We sell drives from a catalogue to builders of conveyors, feeders and indexing tables, and to small automation shops.
We need an AC servo motor with its reduction gearbox built on, ready to bolt to a machine.

1. Volume is 3,000 a year. Factory cost should stay under 600 euros, without the amplifier.
2. The motor gives 0.5 kW at 2,000 rpm from our present amplifier: three phases, 126 V, 3.2 A rated and 9.6 A peak. The reduction is 11:1.
3. The output gives 23 N m continuously at 182 rpm, and 70 N m for starts and reversals.
4. The shaft takes 2,400 N sideways at the middle of its free length and 1,500 N endways, towards the unit. Its bearings last 10,000 hours at rated speed under that load.
5. Backlash at the output is 2 degrees at most.
6. Customers' machines fix the mounting: a 110 f8 pilot, 3 mm high, and four M10 screws on a 134 mm circle. The shaft is 28 h6, free for 35 mm, with its tip 48 mm from the mounting face, an 8 x 7 x 32 key and an M8 thread in the end.
7. Everything except cables fits in 360 x 220 x 210 mm, shaft included.
8. Mass is 22 kg at most. Fitters hang the unit from a hoist.
9. It works indoors at 0 to 40 °C, in any attitude, to IP44, with no oil level to watch.
10. Position is absolute, 17 bits to a motor turn. Turns are still counted through a power cut, on the amplifier's 3.6 V battery.
11. Our existing cables plug in. They mate with MS3102A22-23P for power and MS3102A20-29P for the encoder.
12. Loads are horizontal or balanced, so no holding brake is needed.

---

**Eleven to one inside 360 mm**

At 2,000 rpm, 0.5 kW is 2.39 N m. Eleven times that is 26.3 N m, so the gearing may lose little more than a tenth. A worm at about 80% would leave 21 N m and misses the target. A planetary set normally needs a second stage above about 10:1, with more gears to cut. I choose a cycloidal stage, in which eleven lobes roll inside twelve ring rollers and give 11:1 in one step. I plan on 89% efficiency, which gives 23 N m rated and 70 N m from a 7.16 N m motor peak.

One disc of about 0.28 kg, 2 mm off the axis, would shake the unit with 0.28 × 0.002 × 209² ≈ 24.5 N. Two discs set 180 degrees apart cancel that force and halve the load on each. A small rocking couple remains, because their middles are 12 mm apart.

A separate motor and reducer would need a coupling of about 50 mm and another input bearing, which takes the length past 360 mm. I run the motor shaft straight on into the reducer instead. One iron adapter is both the motor's front shield and the reducer's rear wall. This saves a bracket, a coupling and a bearing, and the cost aim wants that as much as the length does.

The price is one shaft in three bearings: a 6203 at the rear, a 6204 in the adapter and a 6002 inside the output shaft. They must lie nearly in line, so the housings meet on H6/js6 registers, and the seats are held true within 0.03 mm. C3 bearings absorb most of what is left. The 6002 can slide 2 mm and takes no thrust. A wave washer behind the 6203 loads the rotor forward in any attitude.

**Getting 70 N m out through the pins**

Six 10 mm pins on a 64 mm circle take the discs' spin to the output shaft. Each carries a 13.86 mm roller in an 18 mm disc hole, which is the roller plus twice the throw and 0.14 mm of play. The pins stand out 24.5 mm from one end only. If a single pin took one disc's whole peak share, the force would be 35 / 0.032 = 1,090 N. Acting 20.3 mm from the carrier, it gives 226 MPa, or about 450 with the fit's notch. A hardened pin stands some 700 in fatigue, so I need no tie plate at the far end. The disc is thinnest between a hole and a lobe root, at 2.9 mm.

The side load sizes the output bearings. Their centres are 34 mm apart, and the load acts 45 mm ahead of the front one. The rear bearing therefore takes 2,400 × 45 / 34 = 3.2 kN and the front one 5.6 kN. A 6306, rated at about 28 kN, lasts (28 / 5.6)³ = 125 million turns, or about 11,000 hours. A 6206 at 19.5 kN would last about 4,000. The rear bearing is a thin 16011, large enough in the bore to pass over the shaft from its front end. Two retaining rings hold the 6306 both ways, and the 16011 floats. Inward thrust reaches the 6306 through the pressed seal collar. Its least grip gives 27 MPa × 1,500 mm² × 0.1 = 4 kN, or 2 kN after smoothing, against 1.5 kN.

**Backlash against the cost of grinding**

Profile-ground lobes would run closer, but they need a special grinder. I mill the lobes, harden the discs and polish the flanks, and allow 0.13 mm of play for the scatter. Bore and holes are ground. The gaps give (0.15 / 22 + 0.09 / 32) rad each way, about 1.1 degrees in all. With tolerances I expect 1.4, which stays inside 2 degrees, so the cheaper route stands.

**A motor for the amplifier we have**

I use twelve slots and eight poles, with short coils wound on single teeth. The stack is 30 mm long with a 71 mm bore. Four coils of 58 turns make a phase. With an estimated 0.09 Wb linked, torque at 3.2 A is 1.5 × 4 × 0.09 × 4.5 = 2.4 N m. Back-EMF at 2,000 rpm is about 92 V between lines, under the 126 V supply. The winding's own drop, largest at 9.6 A, has yet to be added. The magnets stand in two rows turned 7.5 degrees apart. That is half the 15-degree cogging period, so the rows' main ripples oppose each other.

The wire carries 3.2 / 0.442 = 7.2 A/mm² in a closed motor without a fan, so heat must leave through the frame. I make the frame of aluminium and shrink it on the stack with 0.2 mm of grip. About 0.1 mm of that is lost by 100 °C, and tolerances can take another 0.05, so a spring pin backs it up. The shrink fit also swells the frame, so its front register is bored afterwards.

An optical encoder sits on the shaft's tail, with a magnet whose sensors (not in the model yet) count turns on the battery. Its hub slides 2 mm each way, so a gauge can set the 0.7 mm optical gap whatever the lengths add up to.

**What 3,000 a year asks of the pieces**

The 22 kg limit leaves room for iron in the reducer, where it makes stiff seats. Casing, ring housing and adapter are sand cast and turned. Discs, rollers, eccentric and end plates are 100Cr6, hardened and ground. The output shaft is forged in 42CrMo4, since turning it from 80 mm bar would waste about 70% of the steel. The frame is a cut length of 6063 extrusion with the tie-screw holes already in the profile. Rear bracket, encoder cover and connector box are die cast in A380, with draft and walls mostly 2 to 3 mm thick. Sixty laminations a motor make 180,000 a year, which pays for a progressive die.

Bearings, pins, seals, magnets, optics, receptacles and fasteners are bought. Grease, 200 g of it, replaces an oil bath. Lip seals close the output and keep grease out of the motor. O-rings and flat gaskets close the rest.

**Wires, building and service**

No wire enters the reducer. Three phase leads pass from the box through a grommet in the frame. The earth lead ends on the frame, and bare pads carry the earth on to the box and receptacle. Eight encoder wires have slack, so the cover can be drawn back before unplugging them.

The rotor goes into the adapter first, then the wound frame slides over it on guide rods, and the rear bracket closes the motor. The ring and gear set are stacked on the front. The casing comes down complete with its shaft, so that the pins enter the rollers, and eight M8 studs clamp the reducer. Removing eight nuts opens it again. The encoder, covers and connectors follow.

**Check against the brief**

1. Cost: not costed; it must be priced against the 600 euros before release. The shared shaft and adapter and the milled lobes serve it.
2. Motor rating: to be tested, above all by a heat run at 40 °C, after the temperature rise is worked out. The ratio is exactly 11:1.
3. Output torque: to be tested. 70 N m depends on 89% efficiency, with no reserve; any less calls for a longer stack and magnets.
4. Shaft load and life: met with a 6306 rated at 28 kN, which gives about 11,000 hours at the worst output bearing. Some makes are rated nearer 27 kN and would leave no margin, so the order states 28 kN as the least. The thrust there is 0.27 of the radial load, just too little to shorten that. The shaft bends there at 41 MPa, doubled by the fit's notch, against some 350 in fatigue. The rollers that run directly in the disc bores are to be tested.
5. Backlash: 1.4 degrees expected, to be tested.
6. Mounting face and shaft: met. The shaft slopes up to the seal collar's seat over 0.6 mm. Ahead of the collar, that slope would take the first 0.6 mm of the 35, and customers' hubs are fixed. It therefore lies inside the 1 mm chamfer of the collar's bore, where it costs no grip, and the shaft is 28 h6 from 13 to 48 mm, the full 35. The machine must leave room for the seal nose, 84 mm across and 10 mm high. Question for the buyer, to be answered before release because the casing's pattern depends on it: do all the customers' machines have that room?
7. Size: met, at 325 x 196 x 189 mm over eye bolt and receptacles, against 360 x 220 x 210.
8. Mass: about 19 kg by estimate, to be weighed. An M8 eye bolt, rated for 80 kg, takes the hoist.
9. Any attitude: provided for by grease and preload. IP44 is to be tested, and the reducer end is less well sealed than the motor: if it leaks, the output seal needs a dust lip. A start at 0 °C is also to be tested.
10. Position: 17 bits with battery-backed turns, to be tested with the amplifier once the turn sensors are added to the encoder board.
11. Receptacles: both are the types named. The buyer must still say which contact carries what in the cables, before any are wired.
12. Brake: none fitted. A hanging load would need its own.

The weak spot still open is the three-bearing shaft. The registers can set it about 0.06 mm out of line, slightly more than clearance absorbs, and the tip bearing carries the difference, under 200 N by estimate. Its life must be worked out with the cams' load added, and the registers held closer if it falls short.

design.py (build123d, millimetres) builds the pieces and their assembly, and ends with product, the parts list, where each made piece names the folder of its shop programs. Its other words: bodies: what moves as one, the first standing still; joins: how the copies of a body hold; joints: a tree, each at 0 in the pose drawn; couples: gears, screws, belts and cables; cables: drawn only; order: each copy with the way it comes from, and how far; show: about six seconds of the product at work; stands: false if it is held, hung or bolted down; mounted: what a wall, door or bench holds; in_place: wound, tied or threaded where it sits; yearly: how many are made in a year; spec: the ratings, loads, sizes and flows of such a product; drives: what moves each axis; tolerances: datums, sizes and fits that matter, by piece. Part 1 of 3:

FILE: design.py
"""AC servo gearmotor, 0.5 kW at 2000 rpm, with an 11:1 two-disc cycloidal reducer and a round mounting flange."""

import math
from functools import cache

from build123d import *


# Round pieces lie along their own z. A half section is a list of (diameter, z);
# a third number breaks that corner: a chamfer if positive, a radius if negative.

AXIS_Z = 80
OUTPUT_TURN = 28
LEAD, SMALL_LEAD = 0.5, 0.3  # lead-in chamfers
CAST_BLEND = 2
SPIGOT_PLAY = 0.02  # H6 on js6 at the four registers that line up the motor shaft's bearings
RUBBER_SHEET, RUBBER_T = 1, 0.8  # flat nitrile gaskets as cut and as squeezed
PAPER_SHEET, PAPER_T = 0.35, 0.3  # ring gaskets as cut and as squeezed
PLUG_D = 9.73  # R 1/8 pipe thread
THREADS = {3: (0.5, 2.5), 4: (0.7, 3.3), 5: (0.8, 4.2), 8: (1.25, 6.8), PLUG_D: (0.907, 8.8)}  # pitch, tap drill
DRILL_POINT = 0.3  # of the diameter, at 118 degrees

# Bearings and seals (bore, outside, width), retaining rings (groove, thickness, groove width, breadth)
B6204, B6203, B6002, B6306, B16011 = (20, 47, 14), (17, 40, 12), (15, 32, 9), (30, 72, 19), (55, 90, 11)
OUTPUT_SEAL, INPUT_SEAL = (50, 72, 12), (30, 52, 7)
CLIP72, CLIP47, CLIP15 = (75, 2.5, 2.65, 6), (49.5, 1.75, 1.85, 4.4), (14.3, 1, 1.1, 2.2)
SEAT_GRIP, SEAL_GRIP = 0.01, 0.3  # k5 on the shafts, and the rubber coat of the lip seals
ORING_CORD, ORING_DEPTH, ORING_GROOVE = 1.5, 1.2, 2

# Cycloidal stage
LOBES = 11
RING_PINS, PIN_CIRCLE, RING_PIN_D, RING_PIN_L = LOBES + 1, 104, 8, 35
RING_ROLLER_D, RING_ROLLER_L = 12, 21.6
THROW, LOBE_PLAY, HOLE_PLAY, ROLLER_PLAY = 2, 0.13, 0.07, 0.04  # about 1.4 degrees of backlash in all
DISC_T, DISC_GAP, DISC_BORE, DISC_FLOAT = 9, 3, 39, 0.2
OUTPUT_PINS, OUTPUT_CIRCLE, OUTPUT_PIN_D, OUTPUT_PIN_L, OUTPUT_PIN_DEPTH = 6, 64, 10, 40, 15.5
OUTPUT_ROLLER_D, OUTPUT_ROLLER_L, OUTPUT_ROLLER_FLOAT = 14, 24.5, 0.8
DISC_HOLE = OUTPUT_ROLLER_D + 2 * THROW
CAGE_ROLLERS, CAGE_ROLLER_D = 16, 5
CAM_D, CAM_L, CAM_FLANGE_D, CAM_FILLET = DISC_BORE - 2 * CAGE_ROLLER_D - 0.04, DISC_T + DISC_FLOAT, 34.5, 0.6
ECCENTRIC_L = 2 * CAM_L + DISC_GAP
INPUT_D, INPUT_KEY, INPUT_KEY_L, INPUT_KEYWAY, HUB_KEYWAY = 15, 5, 18, 3, 2.3  # DIN 6885
SLIDE_BORE = INPUT_D + 0.04  # eccentric and end plates go on over the tip bearing's seat
PLATE_D, PLATE_T, PLATE_HUB_D, PLATE_L, INPUT_FILLET = 46, 2, 20, 4, 0.8
SPACER_D, SPACER_BORE, SPACER_T = PIN_CIRCLE - RING_ROLLER_D - 0.4, 80, DISC_GAP - 0.1

# Ring housing
RING_D, RING_L = 150, 34
REGISTER_D, RING_RECESS, RING_SPIGOT, RING_BORE, RING_CHAMBER_D, RING_CHAMBER_L = 118, 3, 4, 101, 117, 22
REGISTER_L = RING_SPIGOT + 0.5  # leaves the longest ring pin free
RING_MID = (RING_RECESS + RING_L) / 2  # leaves 4.5 of iron at the rear end of the rollers' chamber and 8.5 at the front, spigot included
STUDS, STUD_CIRCLE, STUD_START, STUD_HOLE, STUD_L, STUD_PROUD, STUD_TAP = 8, 134, 22.5, 9, 75, 12.5, 18
NUT_AF, NUT_T, LOCK_WASHER = 13, 6.8, (8.1, 14.8, 2)
RATING_L, RATING_W, RATING_T, RATING_ANGLE, RIVET_SPREAD = 42, 25, 0.5, -23, 13
RIVET_D, RIVET_L, RIVET_HOLE, RIVET_DEPTH = 2, 5, 1.97, 6  # the pins' raised grooves are drawn as a plain interference

# Output casing: the IEC-style mounting face has a 110 f8 pilot and four holes on 134
FLANGE_D, FLANGE_T, MOUNT_CIRCLE, MOUNT_HOLE = 160, 9, 134, 11
PILOT_D, PILOT_F8, PILOT_H, NOSE_D, NOSE_H = 109.94, (109.91, 109.964), 3, 84, 10
NECK_D, NECK_L, NECK_FILLET, SWELL_D, SWELL_FROM = 99, 40, 5, 105, 47
CASING_L, BOLT_FLANGE_T = 74, 12
NECK_PLUG_Z, NECK_BOSS_W, NECK_BOSS_L, NECK_BOSS_H, PLUG_L, PLUG_PROUD, PLUG_TAP = -33, 18, 20, SWELL_D / 2, 10, 4.8, 9
MAIN_BEARING_Z, BACK_BEARING_Z, BEARING_FLOAT, CHAMBER_D = -24, -54, 0.3, 82

# Output shaft: 28 h6 with a DIN 6885 key
SHAFT_D, SHAFT_TIP, SHAFT_END_L = 28, 48, 35
KEY_W, KEY_H, KEY_L, KEYWAY_DEPTH, KEY_GRIP = 8, 7, 32, 4, 0.02
CARRIER_D, CARRIER_T, CARRIER_X, BACK_SHOULDER_D, MAIN_SHOULDER_D = 80, 20, -75.5, 62, 38
TIP_FLOAT = 2  # the tip bearing slides in its seat, and takes no thrust
TIP_RELIEF_D, TIP_RELIEF_L, SHAFT_TAP, PIN_SEAT_D, PIN_DRILL = 26, 14.5, 20, 9.97, 9.8
COLLAR_GRIP = 0.03

# Adapter
ADAPTER_L, ADAPTER_ROUND, ADAPTER_HALF, ADAPTER_NOTCH, ADAPTER_NOTCH_R, SAND_DRAFT = 64, 14, 65, 43, 13, 1
STUD_BOSS_D, STUD_BOSS_END = 14.5, 25
EYE_Z, EYE_BOSS_W, EYE_BOSS_H, EYE_TAP, EYE_TURN = -26, 21, 82.5, 18, 30
SCALLOP_W, SCALLOP_L, ADAPTER_EDGE = 44, 2.5, 1
GREASE_ANGLE, GREASE_Z = 11, -ADAPTER_ROUND / 2
GREASE_D, GREASE_R, THRUST_D, THRUST_H = 5, 45, 80, 7
SEAL_FLOOR, WEB_BORE, FRONT_BEARING_Z, BEARING_HUB_D, BEARING_HUB_END = -3, 41, -23, 64, -28
CAVITY_D, CAVITY_FLOOR, CAVITY_DRAFT, COIL_ROOM_D, COIL_ROOM_L, MOTOR_SPIGOT = 103, -15, 2, 107, 12, 5.5

# Motor frame
FRAME_L, FRAME_HALF, FRAME_NOTCH, FRAME_NOTCH_R, FRAME_EDGE_R = 60, 64, 42, 14, 1
SIDE_GROOVES, SIDE_GROOVE_W, SIDE_GROOVE_DEPTH = (21, 26.5), 3.5, 2.5
TOP_GROOVES, TOP_GROOVE_W, TOP_GROOVE_DEPTH = (24, 30, 36), 4, 1.5
TIE_AT, TIE_HOLE, TIE_L, TIE_TAP = (34, 57.5), 5.8, 75, 14
LABEL_L, LABEL_W, LABEL_T, LABEL_R = 30, 24, 0.2, 2.5
STATOR_SEAT_D, REAR_SEAT_D, STATOR_DEPTH = 115, 113, 36.4
FRONT_SEAT_D = 117  # the adapter's register is bored to size with the stack shrunk in, which swells the frame
LEAD_HOLE_D, LEAD_HOLE_Z, EARTH_Z, BOX_TAP = 14, -46.4, -33.4, 5.3
SPOT_DEPTH, PAD_SPOT_D, EARTH_SPOT_D = 0.2, 7, 9  # bare spot faces for the box's feet and the earth terminal
STATOR_PIN_D, STATOR_PIN_L, STATOR_PIN_Z, STATOR_NOTCH = 3, 10, -13, 3.8  # the pin is tight in the frame and in the stack's notch

# Stator and rotor: 12 slots, 8 poles
SLOTS, SHEETS, SHEET_T, STATOR_BORE = 12, 60, 0.5, 71
STATOR_GRIP = 0.2  # shrink fit: 0.06 is left with the aluminium frame at 100 C, and none at 145 C
STACK = SHEETS * SHEET_T
TOOTH_W, TOOTH_FROM, TOOTH_TO, SLOT_MOUTH = 9, 37.5, 49.5, 3  # the coils leave a lane as wide as the mouth for the winding needle
CREEPAGE = 3  # the end insulators are so thick, and the slot liners stand so far beyond the iron
LINER_T, LINER_R, LINER_PLAY, COIL_PLAY, SEPARATOR_T, SEPARATOR_W = 0.25, 0.25, 0.05, 0.1, 0.5, 13
RIM_H, RIM_T, RIM_LEDGE, RIM_LEAD, STACK_PEG_D, STACK_PEG_L, STACK_PEG_R, STACK_PEG_SLOT = 10.5, 1.6, 0.2, 0.5, 2, 2.5, 50, 0.8
COIL_INSET, TURNS = LINER_PLAY + LINER_T + COIL_PLAY, 58
POLES, STAGGER, MAGNET_W, MAGNET_L, MAGNET_T, MAGNET_EDGE, BOND, BAND_T = 8, 7.5, 25, 14.4, 4, 1, 0.03, 0.2
CORE_D, CORE_AF, CORE_RIB, CORE_BORE, CORE_GRIP = 68, 61, 1, 27, 0.04
FRONT_SHOULDER_D, CORE_COLLAR_D, CORE_COLLAR_L, REAR_SHOULDER_D, TAIL_D, CENTRE_DEPTH = 26, 31, 5, 22, 16, 2.4
HUB_SEAT_D, HUB_SEAT_L, HUB_PLAY, HUB_SETTING, FLAT_L, FLAT_DEPTH = 10, 14, 0.01, 2, 7, 0.5  # the encoder hub slides so far each way to set its gap

# Rear bracket
BRACKET_T = 3
PLATEAU_D, PLATEAU_H, BRACKET_BORE, SPIGOT_BORE, REAR_HUB_D, REAR_HUB_H, WAVE_BORE = 80, 2, 20, 106, 47, 14, 33
WAVE_GAP, WAVE_INSIDE, WAVE_T, WAVE_PRESS, RIB_T, RIB_H, BOSS_H, DIE_DRAFT = 1.6, 30, 0.5, 0.1, 2.5, 4.5, 9, 3

# Encoder cover
COVER_L, COVER_D, COVER_EDGE_R, OCTAGON_HALF, OCTAGON_SIDE, OCTAGON_H = 40.5, 80, 1.5, 45, 28.5, 14
TURRET_HALF, TURRET_H, TURRET_Z = 19.5, 56, 21.2
COVER_SCREW_R, COVER_SEAT, COVER_NOTCH_D = 47.5, 8.4, 8
COVER_WALL, COVER_END, TURRET_ROOF, COVER_BOSS_D, COVER_PAD_D, COVER_TAP, OUTER_DRAFT, INNER_DRAFT = 2.2, 2.5, 4.5, 13, 7, 8.8, 1, 2
LEDGE_HALF, LEDGE_T, TURRET_TAP, BARREL_ROOM = 12, 8.7, 5.8, 10.5  # the ledges keep the receptacle's screw holes blind

# Encoder
POST_R, POST_ANGLES, POST_D, POST_TAP = 29.5, (30, 150, 270), 7, 7.3
OPTICS_D, OPTICS_H, OPTICS_WALL, OPTICS_SPIGOT, OPTICS_BORE = 68, 17, 1.8, 2, 17
TRACK_R, EMITTER_D, EMITTER_L, SOCKET_H = 18.5, 5, 9, 8
CODE_D, CODE_T, CODE_BORE, CODE_PLAY, ENCODER_GAP = 46, 1, 16, 0.02, 0.7
HUB_D, HUB_FLANGE_D, HUB_FLANGE_T, HUB_NECK_D, HUB_L, HUB_GAP, SET_SCREW_Z, SET_SCREW_L = 22, 26, 2, 12, 17, 2.8, 4.5, 6
COUNTER_D, COUNTER_T, ARRAY = 17, 2.5, (8, 6, 2.3)
CODE_Z = OPTICS_H - ARRAY[2] - ENCODER_GAP - CODE_T - HUB_GAP
KEY_WINDOW_W, KEY_WINDOW_Z = 8, 4.5  # the hex key's way to the hub's set screw
BOARD_PEG_D, BOARD_PEG_R, BOARD_PEG_PLAY, BOARD_PEG_SLOT, PEG_BOSS_D = 2, 31, 0.05, 0.6, 4
BOARD_T, BOARD_HOLE, BOARD_SCREW_HOLE = 1.6, 20, 3.2
HEADER, HEADER_Y, HEADER_WAYS, HEADER_PITCH = (17.9, 4.5, 6), -19.5, 8, 2  # JST PH
EMITTER_PADS = [(-8, 26.5), (-11.6, 26.5)]

# Connector box and the MIL-DTL-5015 receptacles (thread, flange, flange thickness, hole spacing, barrel)
BOX_X, BOX_H, BOX_EDGE_R, BOX_TOP_R, BOX_BULGE = -208, 22.2, 3, 0.8, 3
BOX_FOOT, BOX_TOP = (22.5, 29.5, 21.2), (20.7, 25.5, 20.7)  # rear, front, half width
BOX_WALL, BOX_BOSS_D, BOX_HOLE, BOX_HOLE_DRAFT, BOX_SCREW_L = 2.5, 11, 3.5, 1.5, 32
FOOT_PAD_D, TOP_PAD_D, PAD_PLAY = 6, 7.2, 0.4  # milled, bare pads under and on the box limit its gaskets' squeeze and earth it
POWER_SHELL, ENCODER_SHELL = (34.9, 41.3, 3, 31.8, 31.8), (31.75, 38.1, 2.5, 29.4, 28.6)
SHELL_H, SHELL_WALL, SHELL_PITCH, SHELL_TURNS, INSERT_H, BARREL_L, CUP_L = 20.6, 2, 1.41, 11, 6, 7, 4
BARREL_PLAY, INSERT_GRIP, CONTACT_GRIP = 0.8, 0.3, 0.2


def polar(r, angle):
    return (r * math.cos(math.radians(angle)), r * math.sin(math.radians(angle)))


def circle_of(d, count, start=0):
    return [polar(d / 2, start + 360 * k / count) for k in range(count)]


def square_of(pitch):
    return [(x * pitch / 2, y * pitch / 2) for x, y in ((1, 1), (-1, 1), (-1, -1), (1, -1))]


def seat(bearing):
    return round(bearing[0] + SEAT_GRIP, 2)


def slope(degrees):
    return math.tan(math.radians(degrees))


STUD_AT = circle_of(STUD_CIRCLE, STUDS, STUD_START)
MOUNT_AT = circle_of(MOUNT_CIRCLE, 4, 45)
RING_PIN_AT = circle_of(PIN_CIRCLE, RING_PINS)
OUTPUT_PIN_AT = circle_of(OUTPUT_CIRCLE, OUTPUT_PINS)
TIES_AT = circle_of(2 * math.hypot(*TIE_AT), 4, math.degrees(math.atan2(TIE_AT[1], TIE_AT[0])))
COVER_SCREW_AT = circle_of(2 * COVER_SCREW_R, 4, 45)
POST_AT = [polar(POST_R, a) for a in POST_ANGLES]
STACK_PEG_AT, BOARD_PEG_AT = circle_of(2 * STACK_PEG_R, 2), circle_of(2 * BOARD_PEG_R, 2)
RIVET_ANGLES = (RATING_ANGLE - RIVET_SPREAD, RATING_ANGLE + RIVET_SPREAD)
POWER_PINS = [*circle_of(16, 7, 129), (0, 0)]  # insert 22-23, size 12 contacts
ENCODER_PINS = [*circle_of(19, 11), *circle_of(9.4, 5), (0, 0)]  # insert 20-29, size 16 contacts
POWER_PIN_D, POWER_PIN_H, ENCODER_PIN_D, ENCODER_PIN_H = 2.4, 18, 1.6, 15

# Stations along x, from the mounting face rearward
RING_X = -CASING_L - PAPER_T - RING_L
ADAPTER_X = RING_X - PAPER_T
FRAME_X = ADAPTER_X - ADAPTER_L
BRACKET_X = FRAME_X - FRAME_L
COVER_X = BRACKET_X - BRACKET_T - RUBBER_T
OPTICS_X = BRACKET_X - BRACKET_T - PLATEAU_H
HUB_X = OPTICS_X - HUB_GAP
BOARD_X = OPTICS_X - OPTICS_H
STACK_X = FRAME_X - STATOR_DEPTH
MOTOR_SHAFT_X = ADAPTER_X + FRONT_BEARING_Z
REAR_BEARING_X = BRACKET_X + WAVE_GAP
ECCENTRIC_X = RING_X + RING_MID - ECCENTRIC_L / 2
DISC_X = (ECCENTRIC_X + DISC_FLOAT, ECCENTRIC_X + CAM_L + DISC_GAP)
TIP_BEARING_X = ECCENTRIC_X + ECCENTRIC_L + PLATE_L
NUT_X = BOLT_FLANGE_T - CASING_L
COLLAR_X = MAIN_BEARING_Z + B6306[2]
OUTPUT_COLLAR_L = SHAFT_TIP - SHAFT_END_L - COLLAR_X
INPUT_COLLAR_X = MOTOR_SHAFT_X + B6204[2]
INPUT_COLLAR_L = ECCENTRIC_X - PLATE_L - INPUT_COLLAR_X - 0.2
BOX_Z = FRAME_HALF + RUBBER_T
POWER_Z, ENCODER_Z = BOX_Z + BOX_H + RUBBER_T, TURRET_H + RUBBER_T
ENCODER_X = COVER_X - TURRET_Z
ROTOR_TURN = -LOBES * OUTPUT_TURN


def half_section(points):
    with BuildSketch(Plane.XZ) as section:
        Polygon(*[(p[0] / 2, p[1]) for p in points], align=None)
        for d, z, *edge in points:
            if edge:
                corner = section.vertices().sort_by_distance((d / 2, z, 0))[0]
                chamfer(corner, edge[0]) if edge[0] > 0 else fillet(corner, -edge[0])
    return section.sketch


def turned(points):
    with BuildPart() as part:
        revolve(half_section(points), Axis.Z)
    return part.part


def sleeve(bore, d, length, lead=SMALL_LEAD):
    return turned([(bore, 0, lead), (d, 0, lead), (d, length, lead), (bore, length, lead)])


def cone(d, z0, z1, draft):
    """A round that is d across at z0 and narrows toward z1."""
    return turned([(0, z0), (d, z0), (d - 2 * abs(z1 - z0) * slope(draft), z1), (0, z1)])


def drill_depth(d, tapped):
    return tapped + 2 * THREADS[d][0]


def drilled_hole(d, depth):
    """Holes go down from z = 0 and end in the drill's point."""
    return turned([(0, 1), (d, 1), (d, -depth), (0, -depth - DRILL_POINT * d)])


@cache
def tapped_hole(d, depth):
    core, deep = THREADS[d][1], drill_depth(d, depth)
    return turned([(0, 1), (d, 1), (d, -depth), (core, -depth), (core, -deep), (0, -deep - DRILL_POINT * core)])


def outward(angle, r, z):
    """A place on the side of a round piece, with its z pointing away from the axis."""
    return Rot(0, 0, angle) * Pos(r, 0, z) * Rot(0, 90, 0)


def underside(x, y, z):
    return Pos(x, y, z) * Rot(180, 0, 0)


def notched_square(half, notch, notch_r, edge_r, z=0):
    with BuildSketch(Plane.XY.offset(z)) as outline:
        Rectangle(2 * half, 2 * half)
        with GridLocations(2 * (notch + half), 2 * (notch + half), 2, 2):
            RectangleRounded(2 * half, 2 * half, notch_r, mode=Mode.SUBTRACT)
        fillet([v for v in outline.vertices() if abs(min(abs(v.X), abs(v.Y)) - notch) < 1e-3 and max(abs(v.X), abs(v.Y)) > half - 1e-3], edge_r)
    return outline.sketch


# ---------------------------------------------------------------- reducer housings

CASING_FRONT = [(B6306[1], NOSE_H, 1), (NOSE_D, NOSE_H, LEAD), (NOSE_D, PILOT_H), (PILOT_D, PILOT_H, LEAD), (PILOT_D, 0), (FLANGE_D, 0, LEAD), (FLANGE_D, -FLANGE_T, LEAD)]
CASING_NECK = [(NECK_D, -FLANGE_T, -NECK_FILLET), (NECK_D, -NECK_L, -8), (SWELL_D, -SWELL_FROM, -8), (SWELL_D, NUT_X, -3)]
CASING_REAR = [(RING_D, NUT_X, 1), (RING_D, -CASING_L, LEAD)]
BACK_SEAT_END = BACK_BEARING_Z + B16011[2] + BEARING_FLOAT
CASING_BORE = [(REGISTER_D, -CASING_L, LEAD), (REGISTER_D, REGISTER_L - CASING_L), (B16011[1], REGISTER_L - CASING_L, 1), (B16011[1], BACK_SEAT_END),
               (CHAMBER_D, BACK_SEAT_END, LEAD), (CHAMBER_D, BACK_SEAT_END + 2), (B6306[1], BACK_SEAT_END + 4)]
CASING_GROOVES = (MAIN_BEARING_Z - CLIP72[2], COLLAR_X)


def casing_body(section):
    """The round casting, with the grease plug's boss, which runs out into the neck's swell."""
    with BuildPart() as boss:
        with BuildSketch(Plane.YZ.offset(NECK_BOSS_H)):
            with Locations((0, NECK_PLUG_Z - NECK_BOSS_L / 2)):
                SlotCenterToCenter(NECK_BOSS_L, NECK_BOSS_W, rotation=90)
        extrude(amount=-8, taper=-30)
        add(cone(SWELL_D - 0.1, 0, NUT_X, 0), mode=Mode.INTERSECT)
    with BuildPart() as body:
        revolve(half_section(section), Axis.Z)
        add(boss.part)
    return body.part


def make_output_casing():
    with BuildPart() as casing:
        add(casing_body([(0, NOSE_H), *CASING_FRONT[1:], *CASING_NECK, *CASING_REAR, (0, -CASING_L)]))
        room = [(0, -CASING_L - 1), (REGISTER_D + 2 * LEAD, -CASING_L - 1), (REGISTER_D + 2 * LEAD, -CASING_L), (REGISTER_D, LEAD - CASING_L), *CASING_BORE[1:],
                (B6306[1], NOSE_H - 1), (B6306[1] + 2, NOSE_H), (0, NOSE_H)]
        revolve(half_section(room), Axis.Z, mode=Mode.SUBTRACT)
        for z in CASING_GROOVES:
            add(cone(CLIP72[0], z, z + CLIP72[2], 0), mode=Mode.SUBTRACT)
        with Locations(*MOUNT_AT):
            add(cone(MOUNT_HOLE, -FLANGE_T, 0, 0), mode=Mode.SUBTRACT)
        with Locations(*STUD_AT):
            add(cone(STUD_HOLE, -CASING_L, NUT_X, 0), mode=Mode.SUBTRACT)
        with Locations(outward(0, NECK_BOSS_H, NECK_PLUG_Z)):
            add(tapped_hole(PLUG_D, PLUG_TAP), mode=Mode.SUBTRACT)
            add(drilled_hole(THREADS[PLUG_D][1], NECK_BOSS_H - B6306[0]), mode=Mode.SUBTRACT)
    return casing.part


RING_OUTSIDE = [(RING_D, 0, SMALL_LEAD), (RING_D, RING_L, LEAD), (REGISTER_D - SPIGOT_PLAY, RING_L), (REGISTER_D - SPIGOT_PLAY, RING_L + RING_SPIGOT, LEAD)]
RING_INSIDE = [(RING_BORE, RING_L + RING_SPIGOT), (RING_BORE, RING_RECESS), (REGISTER_D, RING_RECESS), (REGISTER_D, 0, LEAD)]
RING_SEAT_D = RING_PIN_D + 0.02


def make_ring_housing():
    with BuildPart() as ring:
        revolve(half_section(RING_OUTSIDE + RING_INSIDE), Axis.Z)
        with Locations((0, 0, RING_MID)):
            Cylinder(RING_CHAMBER_D / 2, RING_CHAMBER_L, mode=Mode.SUBTRACT)
        with Locations(*RING_PIN_AT):
            Hole(RING_SEAT_D / 2)
        with Locations(*STUD_AT):
            Hole(STUD_HOLE / 2)
        with Locations(*[outward(a, RING_D / 2, RING_L / 2) for a in RIVET_ANGLES]):
            add(drilled_hole(RIVET_HOLE, RIVET_DEPTH), mode=Mode.SUBTRACT)
    return ring.part


GASKET_BORE, GASKET_D = REGISTER_D + 0.6, RING_D - 0.6


def make_ring_gasket():
    with BuildPart() as gasket:
        with BuildSketch():
            Circle(GASKET_D / 2)
            Circle(GASKET_BORE / 2, mode=Mode.SUBTRACT)
            with Locations(*STUD_AT):
                Circle(STUD_HOLE / 2, mode=Mode.SUBTRACT)
        extrude(amount=PAPER_SHEET)
    return gasket.part


SPIGOT_END = -ADAPTER_L - MOTOR_SPIGOT
ADAPTER_FRONT = [(INPUT_SEAL[1], THRUST_H, LEAD), (THRUST_D, THRUST_H, LEAD), (THRUST_D, RING_RECESS), (REGISTER_D - SPIGOT_PLAY, RING_RECESS, LEAD), (REGISTER_D - SPIGOT_PLAY, 0)]
ADAPTER_REAR = [(FRONT_SEAT_D - SPIGOT_PLAY, -ADAPTER_L), (FRONT_SEAT_D - SPIGOT_PLAY, SPIGOT_END, LEAD)]
# Seal bore, bearing seat and reducer spigot all open to the front, so that one holding cuts them in line
ADAPTER_BORE = [(INPUT_SEAL[1], SEAL_FLOOR), (B6204[1], SEAL_FLOOR, LEAD), (B6204[1], FRONT_BEARING_Z), (WEB_BORE, FRONT_BEARING_Z), (WEB_BORE, BEARING_HUB_END)]
ADAPTER_GROOVE = (FRONT_BEARING_Z + B6204[2], FRONT_BEARING_Z + B6204[2] + CLIP47[2])
ORING_FROM = 1.5  # groove to shoulder


def adapter_outline(z, edge=0):
    less = abs(z + ADAPTER_ROUND) * slope(SAND_DRAFT) + edge
    return notched_square(ADAPTER_HALF - less, ADAPTER_NOTCH - less, ADAPTER_NOTCH_R + less, 3 - less, z)


def eye_boss(top=EYE_BOSS_H):
    with BuildPart() as boss:
        with BuildSketch(Plane.YZ.offset(ADAPTER_HALF - 5)):
            half, spread = EYE_BOSS_W / 2, (-ADAPTER_ROUND - EYE_Z) * slope(2)
            with BuildLine():
                Polyline((-half, EYE_Z), (-half - spread, -ADAPTER_ROUND), (half + spread, -ADAPTER_ROUND), (half, EYE_Z))
                ThreePointArc((half, EYE_Z), (0, EYE_Z - half + 0.3), (-half, EYE_Z))
            make_face()
        extrude(amount=top - ADAPTER_HALF + 5)
    return boss.part


def at_boss_root(edge):
    """True where the round flange, its stud bosses and the eye's boss meet the flats or each other."""
    x, y, z = edge @ 0.5
    on_flat = abs(max(abs(x), abs(y)) - ADAPTER_HALF + abs(z + ADAPTER_ROUND) * slope(SAND_DRAFT)) < 0.05 and min(abs(x), abs(y)) < ADAPTER_NOTCH - 8
    on_flange = abs(z + ADAPTER_ROUND) < 0.01 and any(math.dist((x, y), stud) < STUD_BOSS_D / 2 + 0.01 for stud in STUD_AT)
    return EYE_Z - EYE_BOSS_W < z < 0.1 - ADAPTER_ROUND and (on_flat or on_flange)


def notch_blend():
    """The cast radius where the back of the round flange meets a corner's notch."""
    corner = Plane.XY.offset(-ADAPTER_ROUND).shift_origin((ADAPTER_NOTCH + ADAPTER_HALF, ADAPTER_NOTCH + ADAPTER_HALF, -ADAPTER_ROUND))
    with BuildPart() as notch:
        with BuildSketch(corner):
            RectangleRounded(2 * ADAPTER_HALF, 2 * ADAPTER_HALF, ADAPTER_NOTCH_R)
        extrude(amount=-2 * CAST_BLEND, taper=-3 * SAND_DRAFT)
        fillet(notch.edges().group_by(Axis.Z)[-1], CAST_BLEND)
    with BuildPart() as blend:
        with BuildSketch(corner):
            RectangleRounded(2 * ADAPTER_HALF + 2, 2 * ADAPTER_HALF + 2, ADAPTER_NOTCH_R + 1)
        extrude(amount=-CAST_BLEND)
        add(notch.part, mode=Mode.SUBTRACT)
        add(cone(RING_D + 0.5, -ADAPTER_ROUND, -ADAPTER_ROUND - CAST_BLEND, SAND_DRAFT), mode=Mode.INTERSECT)
    return blend.part


def adapter_body(boss, front=0, rear=-ADAPTER_L):
    """The outside as cast, widest at the back of the round flange."""
    levels = [(front, 0), (-ADAPTER_ROUND, 0), (2 * ADAPTER_EDGE - ADAPTER_L, 0), (-ADAPTER_L, ADAPTER_EDGE)] + [(rear, ADAPTER_EDGE)] * (rear < -ADAPTER_L)
    with BuildPart() as body:
        loft([adapter_outline(*level) for level in levels], ruled=True)
        add(cone(RING_D + 0.5, -ADAPTER_ROUND, front, SAND_DRAFT))
        add(boss)
        with Locations(*STUD_AT):
            add(turned([(0, -ADAPTER_ROUND), (STUD_BOSS_D, -ADAPTER_ROUND), (STUD_BOSS_D - 0.6, -STUD_BOSS_END, -2), (0, -STUD_BOSS_END)]))
        fillet(body.edges().filter_by(at_boss_root), CAST_BLEND)
        with PolarLocations(0, 4):
            add(notch_blend())
        for angle in range(0, 360, 90):
            with BuildSketch(Plane.XZ.rotated((0, 0, angle))):
                Polygon((ADAPTER_HALF, SCALLOP_L + 1 - ADAPTER_L), (ADAPTER_HALF - SCALLOP_L - 1, -ADAPTER_L), (ADAPTER_HALF - SCALLOP_L - 2, rear - 1), (ADAPTER_HALF, rear - 1), align=None)
            extrude(amount=SCALLOP_W / 2, both=True, mode=Mode.SUBTRACT)
    return body.part


def adapter_cavity(hub_end=BEARING_HUB_END, mouth=SPIGOT_END):
    wide = lambda z: CAVITY_D - 2 * (z - SPIGOT_END) * slope(CAVITY_DRAFT)
    return turned([(0, mouth), (wide(mouth), mouth), (wide(CAVITY_FLOOR), CAVITY_FLOOR, -5), (BEARING_HUB_D + 1, CAVITY_FLOOR, -4), (BEARING_HUB_D, hub_end), (0, hub_end)])


def make_adapter():
    with BuildPart() as adapter:
        add(adapter_body(eye_boss()))
        revolve(half_section([(0, THRUST_H), *ADAPTER_FRONT[1:], (0, 0)]), Axis.Z)
        revolve(half_section([(0, -ADAPTER_L), *ADAPTER_REAR, (0, SPIGOT_END)]), Axis.Z)
        add(adapter_cavity(), mode=Mode.SUBTRACT)
        add(cone(COIL_ROOM_D, SPIGOT_END, SPIGOT_END + COIL_ROOM_L, 0), mode=Mode.SUBTRACT)
        bores = [(0, THRUST_H), (INPUT_SEAL[1] + 2 * LEAD, THRUST_H), (INPUT_SEAL[1], THRUST_H - LEAD), *ADAPTER_BORE, (0, BEARING_HUB_END)]
        revolve(half_section(bores), Axis.Z, mode=Mode.SUBTRACT)
        add(cone(CLIP47[0], *ADAPTER_GROOVE, 0), mode=Mode.SUBTRACT)
        add(oring_groove(FRONT_SEAT_D, -ADAPTER_L - ORING_FROM - ORING_GROOVE), mode=Mode.SUBTRACT)
        with Locations(*STUD_AT):
            add(tapped_hole(8, STUD_TAP), mode=Mode.SUBTRACT)
        with Locations(*[underside(x, y, -ADAPTER_L) for x, y in TIES_AT]):
            add(tapped_hole(5, TIE_TAP), mode=Mode.SUBTRACT)
        with Locations(outward(0, EYE_BOSS_H, EYE_Z)):
            add(tapped_hole(8, EYE_TAP), mode=Mode.SUBTRACT)
        with Locations(outward(GREASE_ANGLE, RING_D / 2, GREASE_Z)):
            add(tapped_hole(PLUG_D, PLUG_TAP), mode=Mode.SUBTRACT)
            add(drilled_hole(GREASE_D, RING_D / 2 - GREASE_R + GREASE_D / 2 + 1), mode=Mode.SUBTRACT)
        with Locations((*polar(GREASE_R, GREASE_ANGLE), RING_RECESS)):
            add(drilled_hole(GREASE_D - 1, RING_RECESS - GREASE_Z - 1), mode=Mode.SUBTRACT)
    return adapter.part


def oring_groove(bore, z):
    root = bore - 2 * ORING_DEPTH
    return turned([(root, z), (bore, z), (bore, z + ORING_GROOVE), (root, z + ORING_GROOVE)])


# ---------------------------------------------------------------- gear set

def lobe_point(angle, beyond=0):
    """The disc's rim, or a line beyond it: the path of a ring pin's centre, moved inward by the roller's radius."""
    t, r = math.radians(angle), PIN_CIRCLE / 2
    x, y = r * math.cos(t) - THROW * math.cos(RING_PINS * t), r * math.sin(t) - THROW * math.sin(RING_PINS * t)
    nx, ny = r * math.cos(t) - THROW * RING_PINS * math.cos(RING_PINS * t), r * math.sin(t) - THROW * RING_PINS * math.sin(RING_PINS * t)
    inward = (RING_ROLLER_D / 2 + LOBE_PLAY - beyond) / math.hypot(nx, ny)
    return (x - inward * nx, y - inward * ny)


LOBE_ARCS = (0, 0.08, 0.16, 0.24, 0.34, 0.5, 0.66, 0.76, 0.84, 0.92, 1)  # shares of a lobe; these arcs keep within 0.004 of the cycloid


def lobe_arcs():
    """Start, middle and end of each arc of one lobe, as angles along the rim."""
    return [[360 / LOBES * share for share in (a, (a + b) / 2, b)] for a, b in zip(LOBE_ARCS, LOBE_ARCS[1:])]


def make_cycloid_disc():
    # The grinder follows no profile: the flanks are milled small by what the quench adds, and polished after it; LOBE_PLAY covers their scatter
    with BuildPart() as disc:
        with BuildSketch():
            with BuildLine():
                for k in range(LOBES):
                    for arc in lobe_arcs():
                        ThreePointArc(*[lobe_point(360 * k / LOBES + angle) for angle in arc])
            make_face()
            Circle(DISC_BORE / 2, mode=Mode.SUBTRACT)
            with Locations(*OUTPUT_PIN_AT):
                Circle(DISC_HOLE / 2, mode=Mode.SUBTRACT)
        extrude(amount=DISC_T)
        chamfer([edge for edge in disc.edges() if edge.is_closed], SMALL_LEAD)
    return disc.part


CAMS = ((THROW, 0), (-THROW, CAM_L + DISC_GAP))  # centre's x, z of the lower end


def make_eccentric():
    with BuildPart() as eccentric:
        add(cone(CAM_FLANGE_D, CAM_L, CAM_L + DISC_GAP, 0))
        for x, z in CAMS:
            with Locations((x, 0, z + CAM_L / 2)):
                Cylinder(CAM_D / 2, CAM_L)
        fillet([edge for edge in eccentric.edges().filter_by(GeomType.CIRCLE) if edge.radius < CAM_FLANGE_D / 2 - 1 and 0 < edge.arc_center.Z < ECCENTRIC_L - 1], CAM_FILLET)
        Hole(SLIDE_BORE / 2)
        ends = eccentric.edges().filter_by(GeomType.CIRCLE).group_by(Axis.Z)
        chamfer(ends[0] + ends[-1], LEAD)
        with BuildSketch():
            Rectangle(INPUT_KEY, INPUT_D / 2 + HUB_KEYWAY, align=(Align.CENTER, Align.MIN))
        extrude(amount=ECCENTRIC_L, mode=Mode.SUBTRACT)
    return eccentric.part


PLATE_SECTION = [(SLIDE_BORE, 0, SMALL_LEAD), (PLATE_D, 0, SMALL_LEAD), (PLATE_D, PLATE_T, SMALL_LEAD), (PLATE_HUB_D, PLATE_T, -0.8), (PLATE_HUB_D, PLATE_L, SMALL_LEAD), (SLIDE_BORE, PLATE_L, INPUT_FILLET)]


def make_end_plate():
    return turned(PLATE_SECTION)


# Plain sleeves: bore, outside, length
RING_ROLLER = (RING_PIN_D + ROLLER_PLAY, RING_ROLLER_D, RING_ROLLER_L)
OUTPUT_ROLLER = (OUTPUT_PIN_D + ROLLER_PLAY, OUTPUT_ROLLER_D - 2 * HOLE_PLAY, OUTPUT_ROLLER_L)
SPACER = (SPACER_BORE, SPACER_D, SPACER_T)
OUTPUT_COLLAR = (seat(B6306) - COLLAR_GRIP, OUTPUT_SEAL[0], OUTPUT_COLLAR_L)
INPUT_COLLAR = (seat(B6204) - COLLAR_GRIP, INPUT_SEAL[0], INPUT_COLLAR_L)
ROTOR_CORE = (CORE_BORE, CORE_D, STACK)


def make_ring_roller():
    return sleeve(*RING_ROLLER)


def make_output_roller():
    return sleeve(*OUTPUT_ROLLER)


def make_spacer_ring():
    return sleeve(*SPACER)


def make_output_collar():
    return sleeve(*OUTPUT_COLLAR, 1)


def make_input_collar():
    return sleeve(*INPUT_COLLAR, 1)


OUTPUT_L = SHAFT_TIP - CARRIER_X
BACK_SEAT = (BACK_BEARING_Z - CARRIER_X, BACK_BEARING_Z - CARRIER_X + B16011[2] + 1)
MAIN_SEAT = (MAIN_BEARING_Z - CARRIER_X, OUTPUT_L - SHAFT_END_L)
TIP_SEAT_L = TIP_BEARING_X + B6002[2] + TIP_FLOAT - CARRIER_X
OUTPUT_OUTSIDE = [(CARRIER_D, 0, LEAD), (CARRIER_D, CARRIER_T, LEAD), (BACK_SHOULDER_D, CARRIER_T), (BACK_SHOULDER_D, BACK_SEAT[0]), (seat(B16011), BACK_SEAT[0], -0.4), (seat(B16011), BACK_SEAT[1], 1),
                  (MAIN_SHOULDER_D, BACK_SEAT[1], -4), (MAIN_SHOULDER_D, MAIN_SEAT[0], LEAD), (seat(B6306), MAIN_SEAT[0], -0.8), (seat(B6306), MAIN_SEAT[1] - 0.6), (SHAFT_D, MAIN_SEAT[1]), (SHAFT_D, OUTPUT_L, 1)]
OUTPUT_INSIDE = [(TIP_RELIEF_D, TIP_RELIEF_L), (TIP_RELIEF_D, TIP_SEAT_L), (B6002[1], TIP_SEAT_L), (B6002[1], 0, LEAD)]


def make_output_shaft():
    with BuildPart() as shaft:
        revolve(half_section([*OUTPUT_OUTSIDE, (0, OUTPUT_L), (0, TIP_RELIEF_L), *OUTPUT_INSIDE]), Axis.Z)
        with Locations((0, 0, OUTPUT_L)):
            add(tapped_hole(8, SHAFT_TAP), mode=Mode.SUBTRACT)
        with Locations(*OUTPUT_PIN_AT):
            add(turned([(0, 0), (PIN_SEAT_D + 2 * SMALL_LEAD, 0), (PIN_SEAT_D, SMALL_LEAD), (PIN_SEAT_D, OUTPUT_PIN_DEPTH), (PIN_DRILL, OUTPUT_PIN_DEPTH),
                        (PIN_DRILL, OUTPUT_PIN_DEPTH + 0.6), (0, OUTPUT_PIN_DEPTH + 0.6)]), mode=Mode.SUBTRACT)
        with BuildSketch(Plane.XZ.offset(KEYWAY_DEPTH - SHAFT_D / 2)):
            with Locations((0, OUTPUT_L)):
                SlotCenterToCenter(2 * KEY_L, KEY_W - KEY_GRIP, rotation=90)
        extrude(amount=-KEY_H, mode=Mode.SUBTRACT)
    return shaft.part


# ---------------------------------------------------------------- motor

def on_shaft(x):
    return x - MOTOR_SHAFT_X


TIP_GROOVE_Z = on_shaft(TIP_BEARING_X + B6002[2])
MOTOR_TIP, MOTOR_TAIL = TIP_GROOVE_Z + 3, on_shaft(HUB_X - HUB_SEAT_L)
TAIL_SHOULDER, FLAT_Z = on_shaft(HUB_X + HUB_SETTING), on_shaft(HUB_X - SET_SCREW_Z)
INPUT_SHOULDER, INPUT_KEY_Z = on_shaft(ECCENTRIC_X - PLATE_L), on_shaft(ECCENTRIC_X + ECCENTRIC_L / 2)
CORE_SEAT = (on_shaft(STACK_X), on_shaft(STACK_X + STACK))
REAR_SEAT = (on_shaft(REAR_BEARING_X) - 1, on_shaft(REAR_BEARING_X + B6203[2]))
MOTOR_SHAFT_FRONT = [(seat(B6002), MOTOR_TIP, LEAD), (seat(B6002), INPUT_SHOULDER, -INPUT_FILLET), (seat(B6204), INPUT_SHOULDER, LEAD),
                     (seat(B6204), 0, -0.4), (FRONT_SHOULDER_D, 0, SMALL_LEAD), (FRONT_SHOULDER_D, CORE_SEAT[1] + CORE_COLLAR_L, -1), (CORE_COLLAR_D, CORE_SEAT[1] + CORE_COLLAR_L, LEAD)]
MOTOR_SHAFT_REAR = [(HUB_SEAT_D - HUB_PLAY, MOTOR_TAIL, LEAD), (HUB_SEAT_D - HUB_PLAY, TAIL_SHOULDER, -0.4), (TAIL_D, TAIL_SHOULDER, SMALL_LEAD), (TAIL_D, REAR_SEAT[0] - 0.5), (seat(B6203), REAR_SEAT[0]),
                    (seat(B6203), REAR_SEAT[1], -0.4), (REAR_SHOULDER_D, REAR_SEAT[1], SMALL_LEAD), (REAR_SHOULDER_D, CORE_SEAT[0], -1), (CORE_BORE + CORE_GRIP, CORE_SEAT[0], LEAD),
                    (CORE_BORE + CORE_GRIP, CORE_SEAT[1], -0.4), (CORE_COLLAR_D, CORE_SEAT[1], SMALL_LEAD)]


def make_motor_shaft():
    centre = 2 * CENTRE_DEPTH * slope(30)
    with BuildPart() as shaft:
        revolve(half_section([(0, MOTOR_TAIL + CENTRE_DEPTH), (centre, MOTOR_TAIL), *MOTOR_SHAFT_REAR, *MOTOR_SHAFT_FRONT[::-1], (centre, MOTOR_TIP), (0, MOTOR_TIP - CENTRE_DEPTH)]), Axis.Z)
        add(sleeve_plain(CLIP15[0], INPUT_D + 1, TIP_GROOVE_Z, TIP_GROOVE_Z + CLIP15[2]), mode=Mode.SUBTRACT)
        with Locations((FLAT_DEPTH - HUB_SEAT_D / 2, 0, FLAT_Z)):
            Box(HUB_SEAT_D, HUB_SEAT_D, FLAT_L, align=(Align.MAX, Align.CENTER, Align.CENTER), mode=Mode.SUBTRACT)
        with BuildSketch(Plane.XZ.offset(INPUT_KEYWAY - INPUT_D / 2)):
            with Locations((0, INPUT_KEY_Z)):
                SlotOverall(INPUT_KEY_L, INPUT_KEY - KEY_GRIP, rotation=90)
        extrude(amount=-INPUT_KEY, mode=Mode.SUBTRACT)
    return shaft.part


def sleeve_plain(bore, d, z0, z1):
    return turned([(bore, z0), (d, z0), (d, z1), (bore, z1)])


CORE_ROWS = ((0, 0), ((STACK + CORE_RIB) / 2, STAGGER))  # z of the lower end, turn
CORE_ROW_L = (STACK - CORE_RIB) / 2


def make_rotor_core():
    """A flat for each magnet, in two staggered rows; the magnets stop on the rib between the rows."""
    with BuildPart() as core:
        add(sleeve(*ROTOR_CORE, LEAD))
        for z, turn in CORE_ROWS:
            with BuildSketch(Plane.XY.offset(z)):
                Circle(CORE_D)
                RegularPolygon(CORE_AF / 2, POLES, major_radius=False, rotation=turn + 180 / POLES, mode=Mode.SUBTRACT)
            extrude(amount=CORE_ROW_L, mode=Mode.SUBTRACT)
    return core.part


HALF_SLOT = 180 / SLOTS


def slot_corners(inset=0):
    """The room between two teeth, moved in from their faces; it lies about the x axis."""
    near, far, side = TOOTH_FROM + inset, TOOTH_TO - inset, TOOTH_W / 2 + inset
    flank = [Vector(u, side).rotate(Axis.Z, -HALF_SLOT) for u in (near, far)]
    middle = [(u / math.cos(math.radians(HALF_SLOT)), 0) for u in (near, far)]
    return [middle[0], *[(p.X, p.Y) for p in flank], middle[1], *[(p.X, -p.Y) for p in flank[::-1]]]


def lamination_outline():
    with BuildSketch() as sheet:
        Circle((STATOR_SEAT_D + STATOR_GRIP) / 2)
        Circle(STATOR_BORE / 2, mode=Mode.SUBTRACT)
        with PolarLocations(0, SLOTS, HALF_SLOT):
            Polygon(*slot_corners(), align=None, mode=Mode.SUBTRACT)
            Rectangle(TOOTH_TO - 5, SLOT_MOUTH, align=(Align.MIN, Align.CENTER), mode=Mode.SUBTRACT)
        with Locations((0, STATOR_SEAT_D / 2)):
            Rectangle(STATOR_PIN_D, 2 * STATOR_NOTCH, mode=Mode.SUBTRACT)
        with Locations(STACK_PEG_AT[0]):
            Circle(STACK_PEG_D / 2, mode=Mode.SUBTRACT)
        with Locations(STACK_PEG_AT[1]):
            SlotCenterToCenter(STACK_PEG_SLOT, STACK_PEG_D, mode=Mode.SUBTRACT)
    return sheet.sketch


def make_lamination():
    with BuildPart() as lamination:
        extrude(lamination_outline(), SHEET_T)
    return lamination.part


def tapered(*levels):
    """A solid through outlines, each given as (corners, z)."""
    with BuildPart() as solid:
        for corners, z in levels:
            with BuildSketch(Plane.XY.offset(z)):
                Polygon(*corners, align=None)
        loft(ruled=True)
    return solid.part


def twelve_sides(apothem):
    return circle_of(2 * apothem / math.cos(math.radians(HALF_SLOT)), SLOTS, HALF_SLOT)


def make_insulator():
    """Covers the ends of the teeth. Its rims hold the coil ends, and the inner one leads the rotor in; two pegs place it on the stack."""
    inner, outer, lean = TOOTH_FROM - RIM_LEDGE, TOOTH_TO + RIM_LEDGE, 0.1
    mouth = lambda half: [(STATOR_BORE / 2 - 1, -half), (TOOTH_FROM + 3, -half), (TOOTH_FROM + 3, half), (STATOR_BORE / 2 - 1, half)]
    peg = STACK_PEG_D - 0.1
    with BuildPart() as insulator:
        add(tapered((twelve_sides(outer + RIM_T), 0), (twelve_sides(outer + RIM_T - lean), RIM_H)))
        add(tapered((twelve_sides(outer), CREEPAGE), (twelve_sides(outer + lean), RIM_H)), mode=Mode.SUBTRACT)
        add(tapered((twelve_sides(inner), CREEPAGE), (twelve_sides(inner - lean), RIM_H)))
        add(tapered((twelve_sides(inner - RIM_T), 0), (twelve_sides(inner - RIM_T + RIM_LEAD), RIM_H)), mode=Mode.SUBTRACT)
        with PolarLocations(0, SLOTS, HALF_SLOT):
            add(tapered((slot_corners(), 0), (slot_corners(-lean / 2), CREEPAGE)), mode=Mode.SUBTRACT)
            add(tapered((mouth(SLOT_MOUTH / 2), 0), (mouth(SLOT_MOUTH / 2 + 2 * lean), RIM_H)), mode=Mode.SUBTRACT)
        with Locations(*STACK_PEG_AT):
            add(turned([(0, 0), (peg, 0), (peg - lean, -STACK_PEG_L, SMALL_LEAD), (0, -STACK_PEG_L)]))
    return insulator.part


LINER_L = STACK + 2 * CREEPAGE


def liner_folds():
    """The corners of the liner's middle line: round the slot, with two lips that reach across its mouth to the separator."""
    root, near, far, end, *_ = slot_corners(LINER_PLAY + LINER_T / 2)
    lip = SEPARATOR_T / 2 + LINER_PLAY
    half = [(root[0] - lip * slope(HALF_SLOT), -lip), near, far]
    return [*half, end, *[(x, -y) for x, y in half[::-1]]]


def make_slot_liner():
    """One film from end to end of the slot; the winding needle bends its lips aside."""
    with BuildPart() as liner:
        with BuildSketch():
            with BuildLine():
                FilletPolyline(*liner_folds(), radius=LINER_R + LINER_T / 2)
            trace(line_width=LINER_T)
        extrude(amount=LINER_L)
    return liner.part


SEPARATOR_R = slot_corners(COIL_INSET)[3][0] - SEPARATOR_W / 2


def make_phase_separator():
    """Stands between the two coils of a slot, from the liner's middle fold to between its lips."""
    with BuildPart() as separator:
        with BuildSketch():
            Rectangle(SEPARATOR_W, LINER_L)
        extrude(amount=SEPARATOR_T)
    return separator.part


def frame_outline():
    with BuildSketch() as outline:
        add(notched_square(FRAME_HALF, FRAME_NOTCH, FRAME_NOTCH_R, FRAME_EDGE_R))
        for y in SIDE_GROOVES:
            with GridLocations(2 * FRAME_HALF, 2 * y, 2, 2):
                RectangleRounded(2 * SIDE_GROOVE_DEPTH, SIDE_GROOVE_W, 0.5, mode=Mode.SUBTRACT)
        for x in TOP_GROOVES:
            with GridLocations(2 * x, 2 * FRAME_HALF, 2, 2):
                RectangleRounded(TOP_GROOVE_W, 2 * TOP_GROOVE_DEPTH, 0.5, mode=Mode.SUBTRACT)
        with Locations(*TIES_AT):
            Circle(TIE_HOLE / 2, mode=Mode.SUBTRACT)
    return outline.sketch

FRAME_REGISTER = [(FRONT_SEAT_D + 2 * LEAD, 0), (FRONT_SEAT_D, -1), (FRONT_SEAT_D, -MOTOR_SPIGOT)]
FRAME_BORE = [*FRAME_REGISTER, (STATOR_SEAT_D, STACK - STATOR_DEPTH), (STATOR_SEAT_D, -STATOR_DEPTH), (REAR_SEAT_D, -STATOR_DEPTH), (REAR_SEAT_D, 1 - FRAME_L), (REAR_SEAT_D + 2 * LEAD, -FRAME_L)]
BOX_SCREW_AT = [(x, BOX_X - FRAME_X + z) for x, z in square_of(POWER_SHELL[3])]


def on_top(x, y, z):
    return Pos(x, y, z) * Rot(-90, 0, 0)


def make_motor_frame():
    with BuildPart() as frame:
        extrude(frame_outline(), -FRAME_L)
        revolve(half_section([(0, 0), *FRAME_BORE, (0, -FRAME_L)]), Axis.Z, mode=Mode.SUBTRACT)
        with Locations(*[on_top(x, FRAME_HALF, z) for x, z in BOX_SCREW_AT]):
            add(tapped_hole(3, BOX_TAP), mode=Mode.SUBTRACT)
            add(cone(PAD_SPOT_D, 0, -SPOT_DEPTH, 0), mode=Mode.SUBTRACT)
        with Locations(on_top(0, FRAME_HALF, EARTH_Z)):
            add(drilled_hole(4, 10), mode=Mode.SUBTRACT)
            add(cone(EARTH_SPOT_D, 0, -SPOT_DEPTH, 0), mode=Mode.SUBTRACT)
        with Locations(on_top(0, FRAME_HALF, STATOR_PIN_Z)):
            add(drilled_hole(STATOR_PIN_D, 10), mode=Mode.SUBTRACT)
        with Locations(on_top(0, FRAME_HALF, LEAD_HOLE_Z)):
            CounterSinkHole(LEAD_HOLE_D / 2, LEAD_HOLE_D / 2 + LEAD, 12, 90)
    return frame.part


BRACKET_SPIGOT = [(REAR_SEAT_D - SPIGOT_PLAY, MOTOR_SPIGOT, LEAD), (REAR_SEAT_D - SPIGOT_PLAY, 0)]
BRACKET_SEAT = [(B6203[1], REAR_HUB_H, LEAD), (B6203[1], 0), (WAVE_BORE, 0), (WAVE_BORE, -PLATEAU_H), (BRACKET_BORE, -PLATEAU_H), (BRACKET_BORE, -BRACKET_T - PLATEAU_H)]


def bracket_plate(front=0):
    """The flange, widest at its front face."""
    less = (front + BRACKET_T) * slope(DIE_DRAFT)
    with BuildPart() as plate:
        loft([notched_square(FRAME_HALF, FRAME_NOTCH, FRAME_NOTCH_R, FRAME_EDGE_R, front),
              notched_square(FRAME_HALF - less, FRAME_NOTCH - less, FRAME_NOTCH_R + less, FRAME_EDGE_R - less, -BRACKET_T)], ruled=True)
    return plate.part


def bracket_ribs():
    """Ribs and screw bosses on the inside, and the pads on which the cover stops once its gasket is squeezed."""
    rib = lambda r0, r1, half: [(r0, -half), (r1, -half), (r1, half), (r0, half)]
    root = RIB_T / 2 + (RIB_H + PLATEAU_H) * slope(DIE_DRAFT)
    with BuildPart() as ribs:
        for angles, reach in (((45, 135, 225, 315), SPIGOT_BORE / 2 + 1), (POST_ANGLES, POST_R)):
            with Locations(*[Rot(0, 0, a) for a in angles]):
                add(tapered((rib(B6203[1] / 2 + 1, reach, root), -PLATEAU_H), (rib(B6203[1] / 2 + 1, reach, RIB_T / 2), RIB_H)))
        with Locations(*COVER_SCREW_AT):
            add(cone(8.4, 0, BOSS_H, DIE_DRAFT))
            add(cone(COVER_PAD_D, -BRACKET_T, -BRACKET_T - RUBBER_T, DIE_DRAFT))
        with Locations(*POST_AT):
            add(cone(POST_D, -PLATEAU_H, BOSS_H - 3, DIE_DRAFT))
    return ribs.part


def bracket_dish(spigot, bore, top):
    """The half section from the bearing hub over the web to the spigot."""
    return [*bore, (PLATEAU_D - 0.4, -BRACKET_T - PLATEAU_H, -0.8), (PLATEAU_D, -BRACKET_T), (spigot[-1][0], -BRACKET_T), *spigot[::-1], (SPIGOT_BORE + 1, spigot[0][1]), (SPIGOT_BORE, 0, -1),
            (PLATEAU_D - 4, 0, -2), (PLATEAU_D - 8, -PLATEAU_H, -2), (REAR_HUB_D + 1.6, -PLATEAU_H, -1.5), (REAR_HUB_D, top)]


def make_rear_bracket():
    with BuildPart() as bracket:
        add(bracket_plate())
        Hole(SPIGOT_BORE / 2)
        revolve(half_section(bracket_dish(BRACKET_SPIGOT, BRACKET_SEAT, REAR_HUB_H)), Axis.Z)
        add(bracket_ribs())
        add(oring_groove(REAR_SEAT_D, ORING_FROM), mode=Mode.SUBTRACT)
        with Locations(*TIES_AT):
            Hole(TIE_HOLE / 2)
        with Locations(*[underside(x, y, -BRACKET_T - RUBBER_T) for x, y in COVER_SCREW_AT]):
            add(tapped_hole(4, COVER_TAP), mode=Mode.SUBTRACT)
        with Locations(*[underside(x, y, -BRACKET_T - PLATEAU_H) for x, y in POST_AT]):
            add(tapped_hole(3, POST_TAP), mode=Mode.SUBTRACT)
    return bracket.part


# ---------------------------------------------------------------- encoder and connectors

def octagon(inset):
    half, side = OCTAGON_HALF - inset, OCTAGON_SIDE - inset * slope(22.5)
    return [(half, -side), (half, side), (side, half), (-side, half), (-half, side), (-half, -side), (-side, -half), (side, -half)]


def turret(inset, top):
    half = TURRET_HALF - inset
    return [(-half, 0), (half, 0), (half, top), (-half, top)]


def cover_skin(roof=(TURRET_H, TURRET_H), foot=0):
    """The outside; roof is the turret's height at the joint and at the far end."""
    lean = lambda z: z * slope(OUTER_DRAFT)
    with BuildPart() as skin:
        revolve(half_section([(0, foot), (COVER_D - 2 * lean(foot), foot), (COVER_D - 2 * lean(COVER_L), COVER_L, -COVER_EDGE_R), (0, COVER_L)]), Axis.Z)
        add(tapered((octagon(1.5 * lean(foot)), foot), (octagon(1.5 * lean(OCTAGON_H)), OCTAGON_H)))
        add(tapered((turret(lean(foot), roof[0]), foot), (turret(lean(COVER_L), roof[1]), COVER_L)))
        for angle in range(45, 360, 90):
            with BuildSketch(Plane.XY.offset(COVER_SEAT).rotated((0, 0, angle))):
                with Locations((COVER_SCREW_R + 5, 0)):
                    SlotCenterToCenter(10, COVER_NOTCH_D)
            extrude(amount=OCTAGON_H - COVER_SEAT, taper=-DIE_DRAFT, mode=Mode.SUBTRACT)
    return skin.part


def cover_room(foot=0):
    lean, deep, step = lambda z: z * slope(INNER_DRAFT), COVER_L - COVER_END, OCTAGON_H - COVER_END
    wall = COVER_WALL - 0.4
    with BuildPart() as room:
        add(tapered((octagon(COVER_WALL + lean(foot)), foot), (octagon(COVER_WALL + lean(step)), step)))
        with Locations(*COVER_SCREW_AT):
            add(cone(COVER_BOSS_D + 2 * lean(step), step, foot, INNER_DRAFT), mode=Mode.SUBTRACT)
        revolve(half_section([(0, foot), (COVER_D - 2 * (COVER_WALL + lean(foot)), foot), (COVER_D - 2 * (COVER_WALL + lean(deep)), deep, -1.5), (0, deep)]), Axis.Z)
        add(tapered(*[(turret(wall + lean(z), TURRET_H - LEDGE_T - lean(z)), z) for z in (foot, deep)]))
        add(tapered(*[(turret(TURRET_HALF - LEDGE_HALF + lean(z), TURRET_H - TURRET_ROOF + lean(deep / 2 - z)), z) for z in (foot, deep)]))
    return room.part


TURRET_SCREW_AT = [(x, TURRET_Z + z) for x, z in square_of(ENCODER_SHELL[3])]


def make_encoder_cover():
    with BuildPart() as cover:
        add(cover_skin())
        add(cover_room(), mode=Mode.SUBTRACT)
        with Locations(*COVER_SCREW_AT):
            Hole(4.5 / 2)
        with Locations(on_top(0, TURRET_H, TURRET_Z)):
            Hole((ENCODER_SHELL[4] + BARREL_PLAY) / 2, BARREL_ROOM)
        with Locations(*[on_top(x, TURRET_H, z) for x, z in TURRET_SCREW_AT]):
            add(tapped_hole(3, TURRET_TAP), mode=Mode.SUBTRACT)
    return cover.part


def cover_gasket_outline():
    with BuildSketch() as outline:
        Polygon(*octagon(0), align=None)
        Polygon(*turret(0, TURRET_H), align=None)
        with PolarLocations(COVER_SCREW_R + 5, 4, 45):
            SlotCenterToCenter(10, COVER_PAD_D + PAD_PLAY, mode=Mode.SUBTRACT)
        Circle(PLATEAU_D / 2 + 0.3, mode=Mode.SUBTRACT)
    return outline.sketch


def box_outline(sizes, inset=0, z=0):
    rear, front, half = (v - inset for v in sizes)
    with BuildSketch(Plane.XY.offset(z)) as outline:
        with BuildLine():
            Polyline((front, half), (-rear, half), (-rear, -half), (front, -half))
            ThreePointArc((front, -half), (front + BOX_BULGE, 0), (front, half))
        make_face()
        fillet(outline.vertices(), max(BOX_EDGE_R - inset, 1))
    return outline.sketch
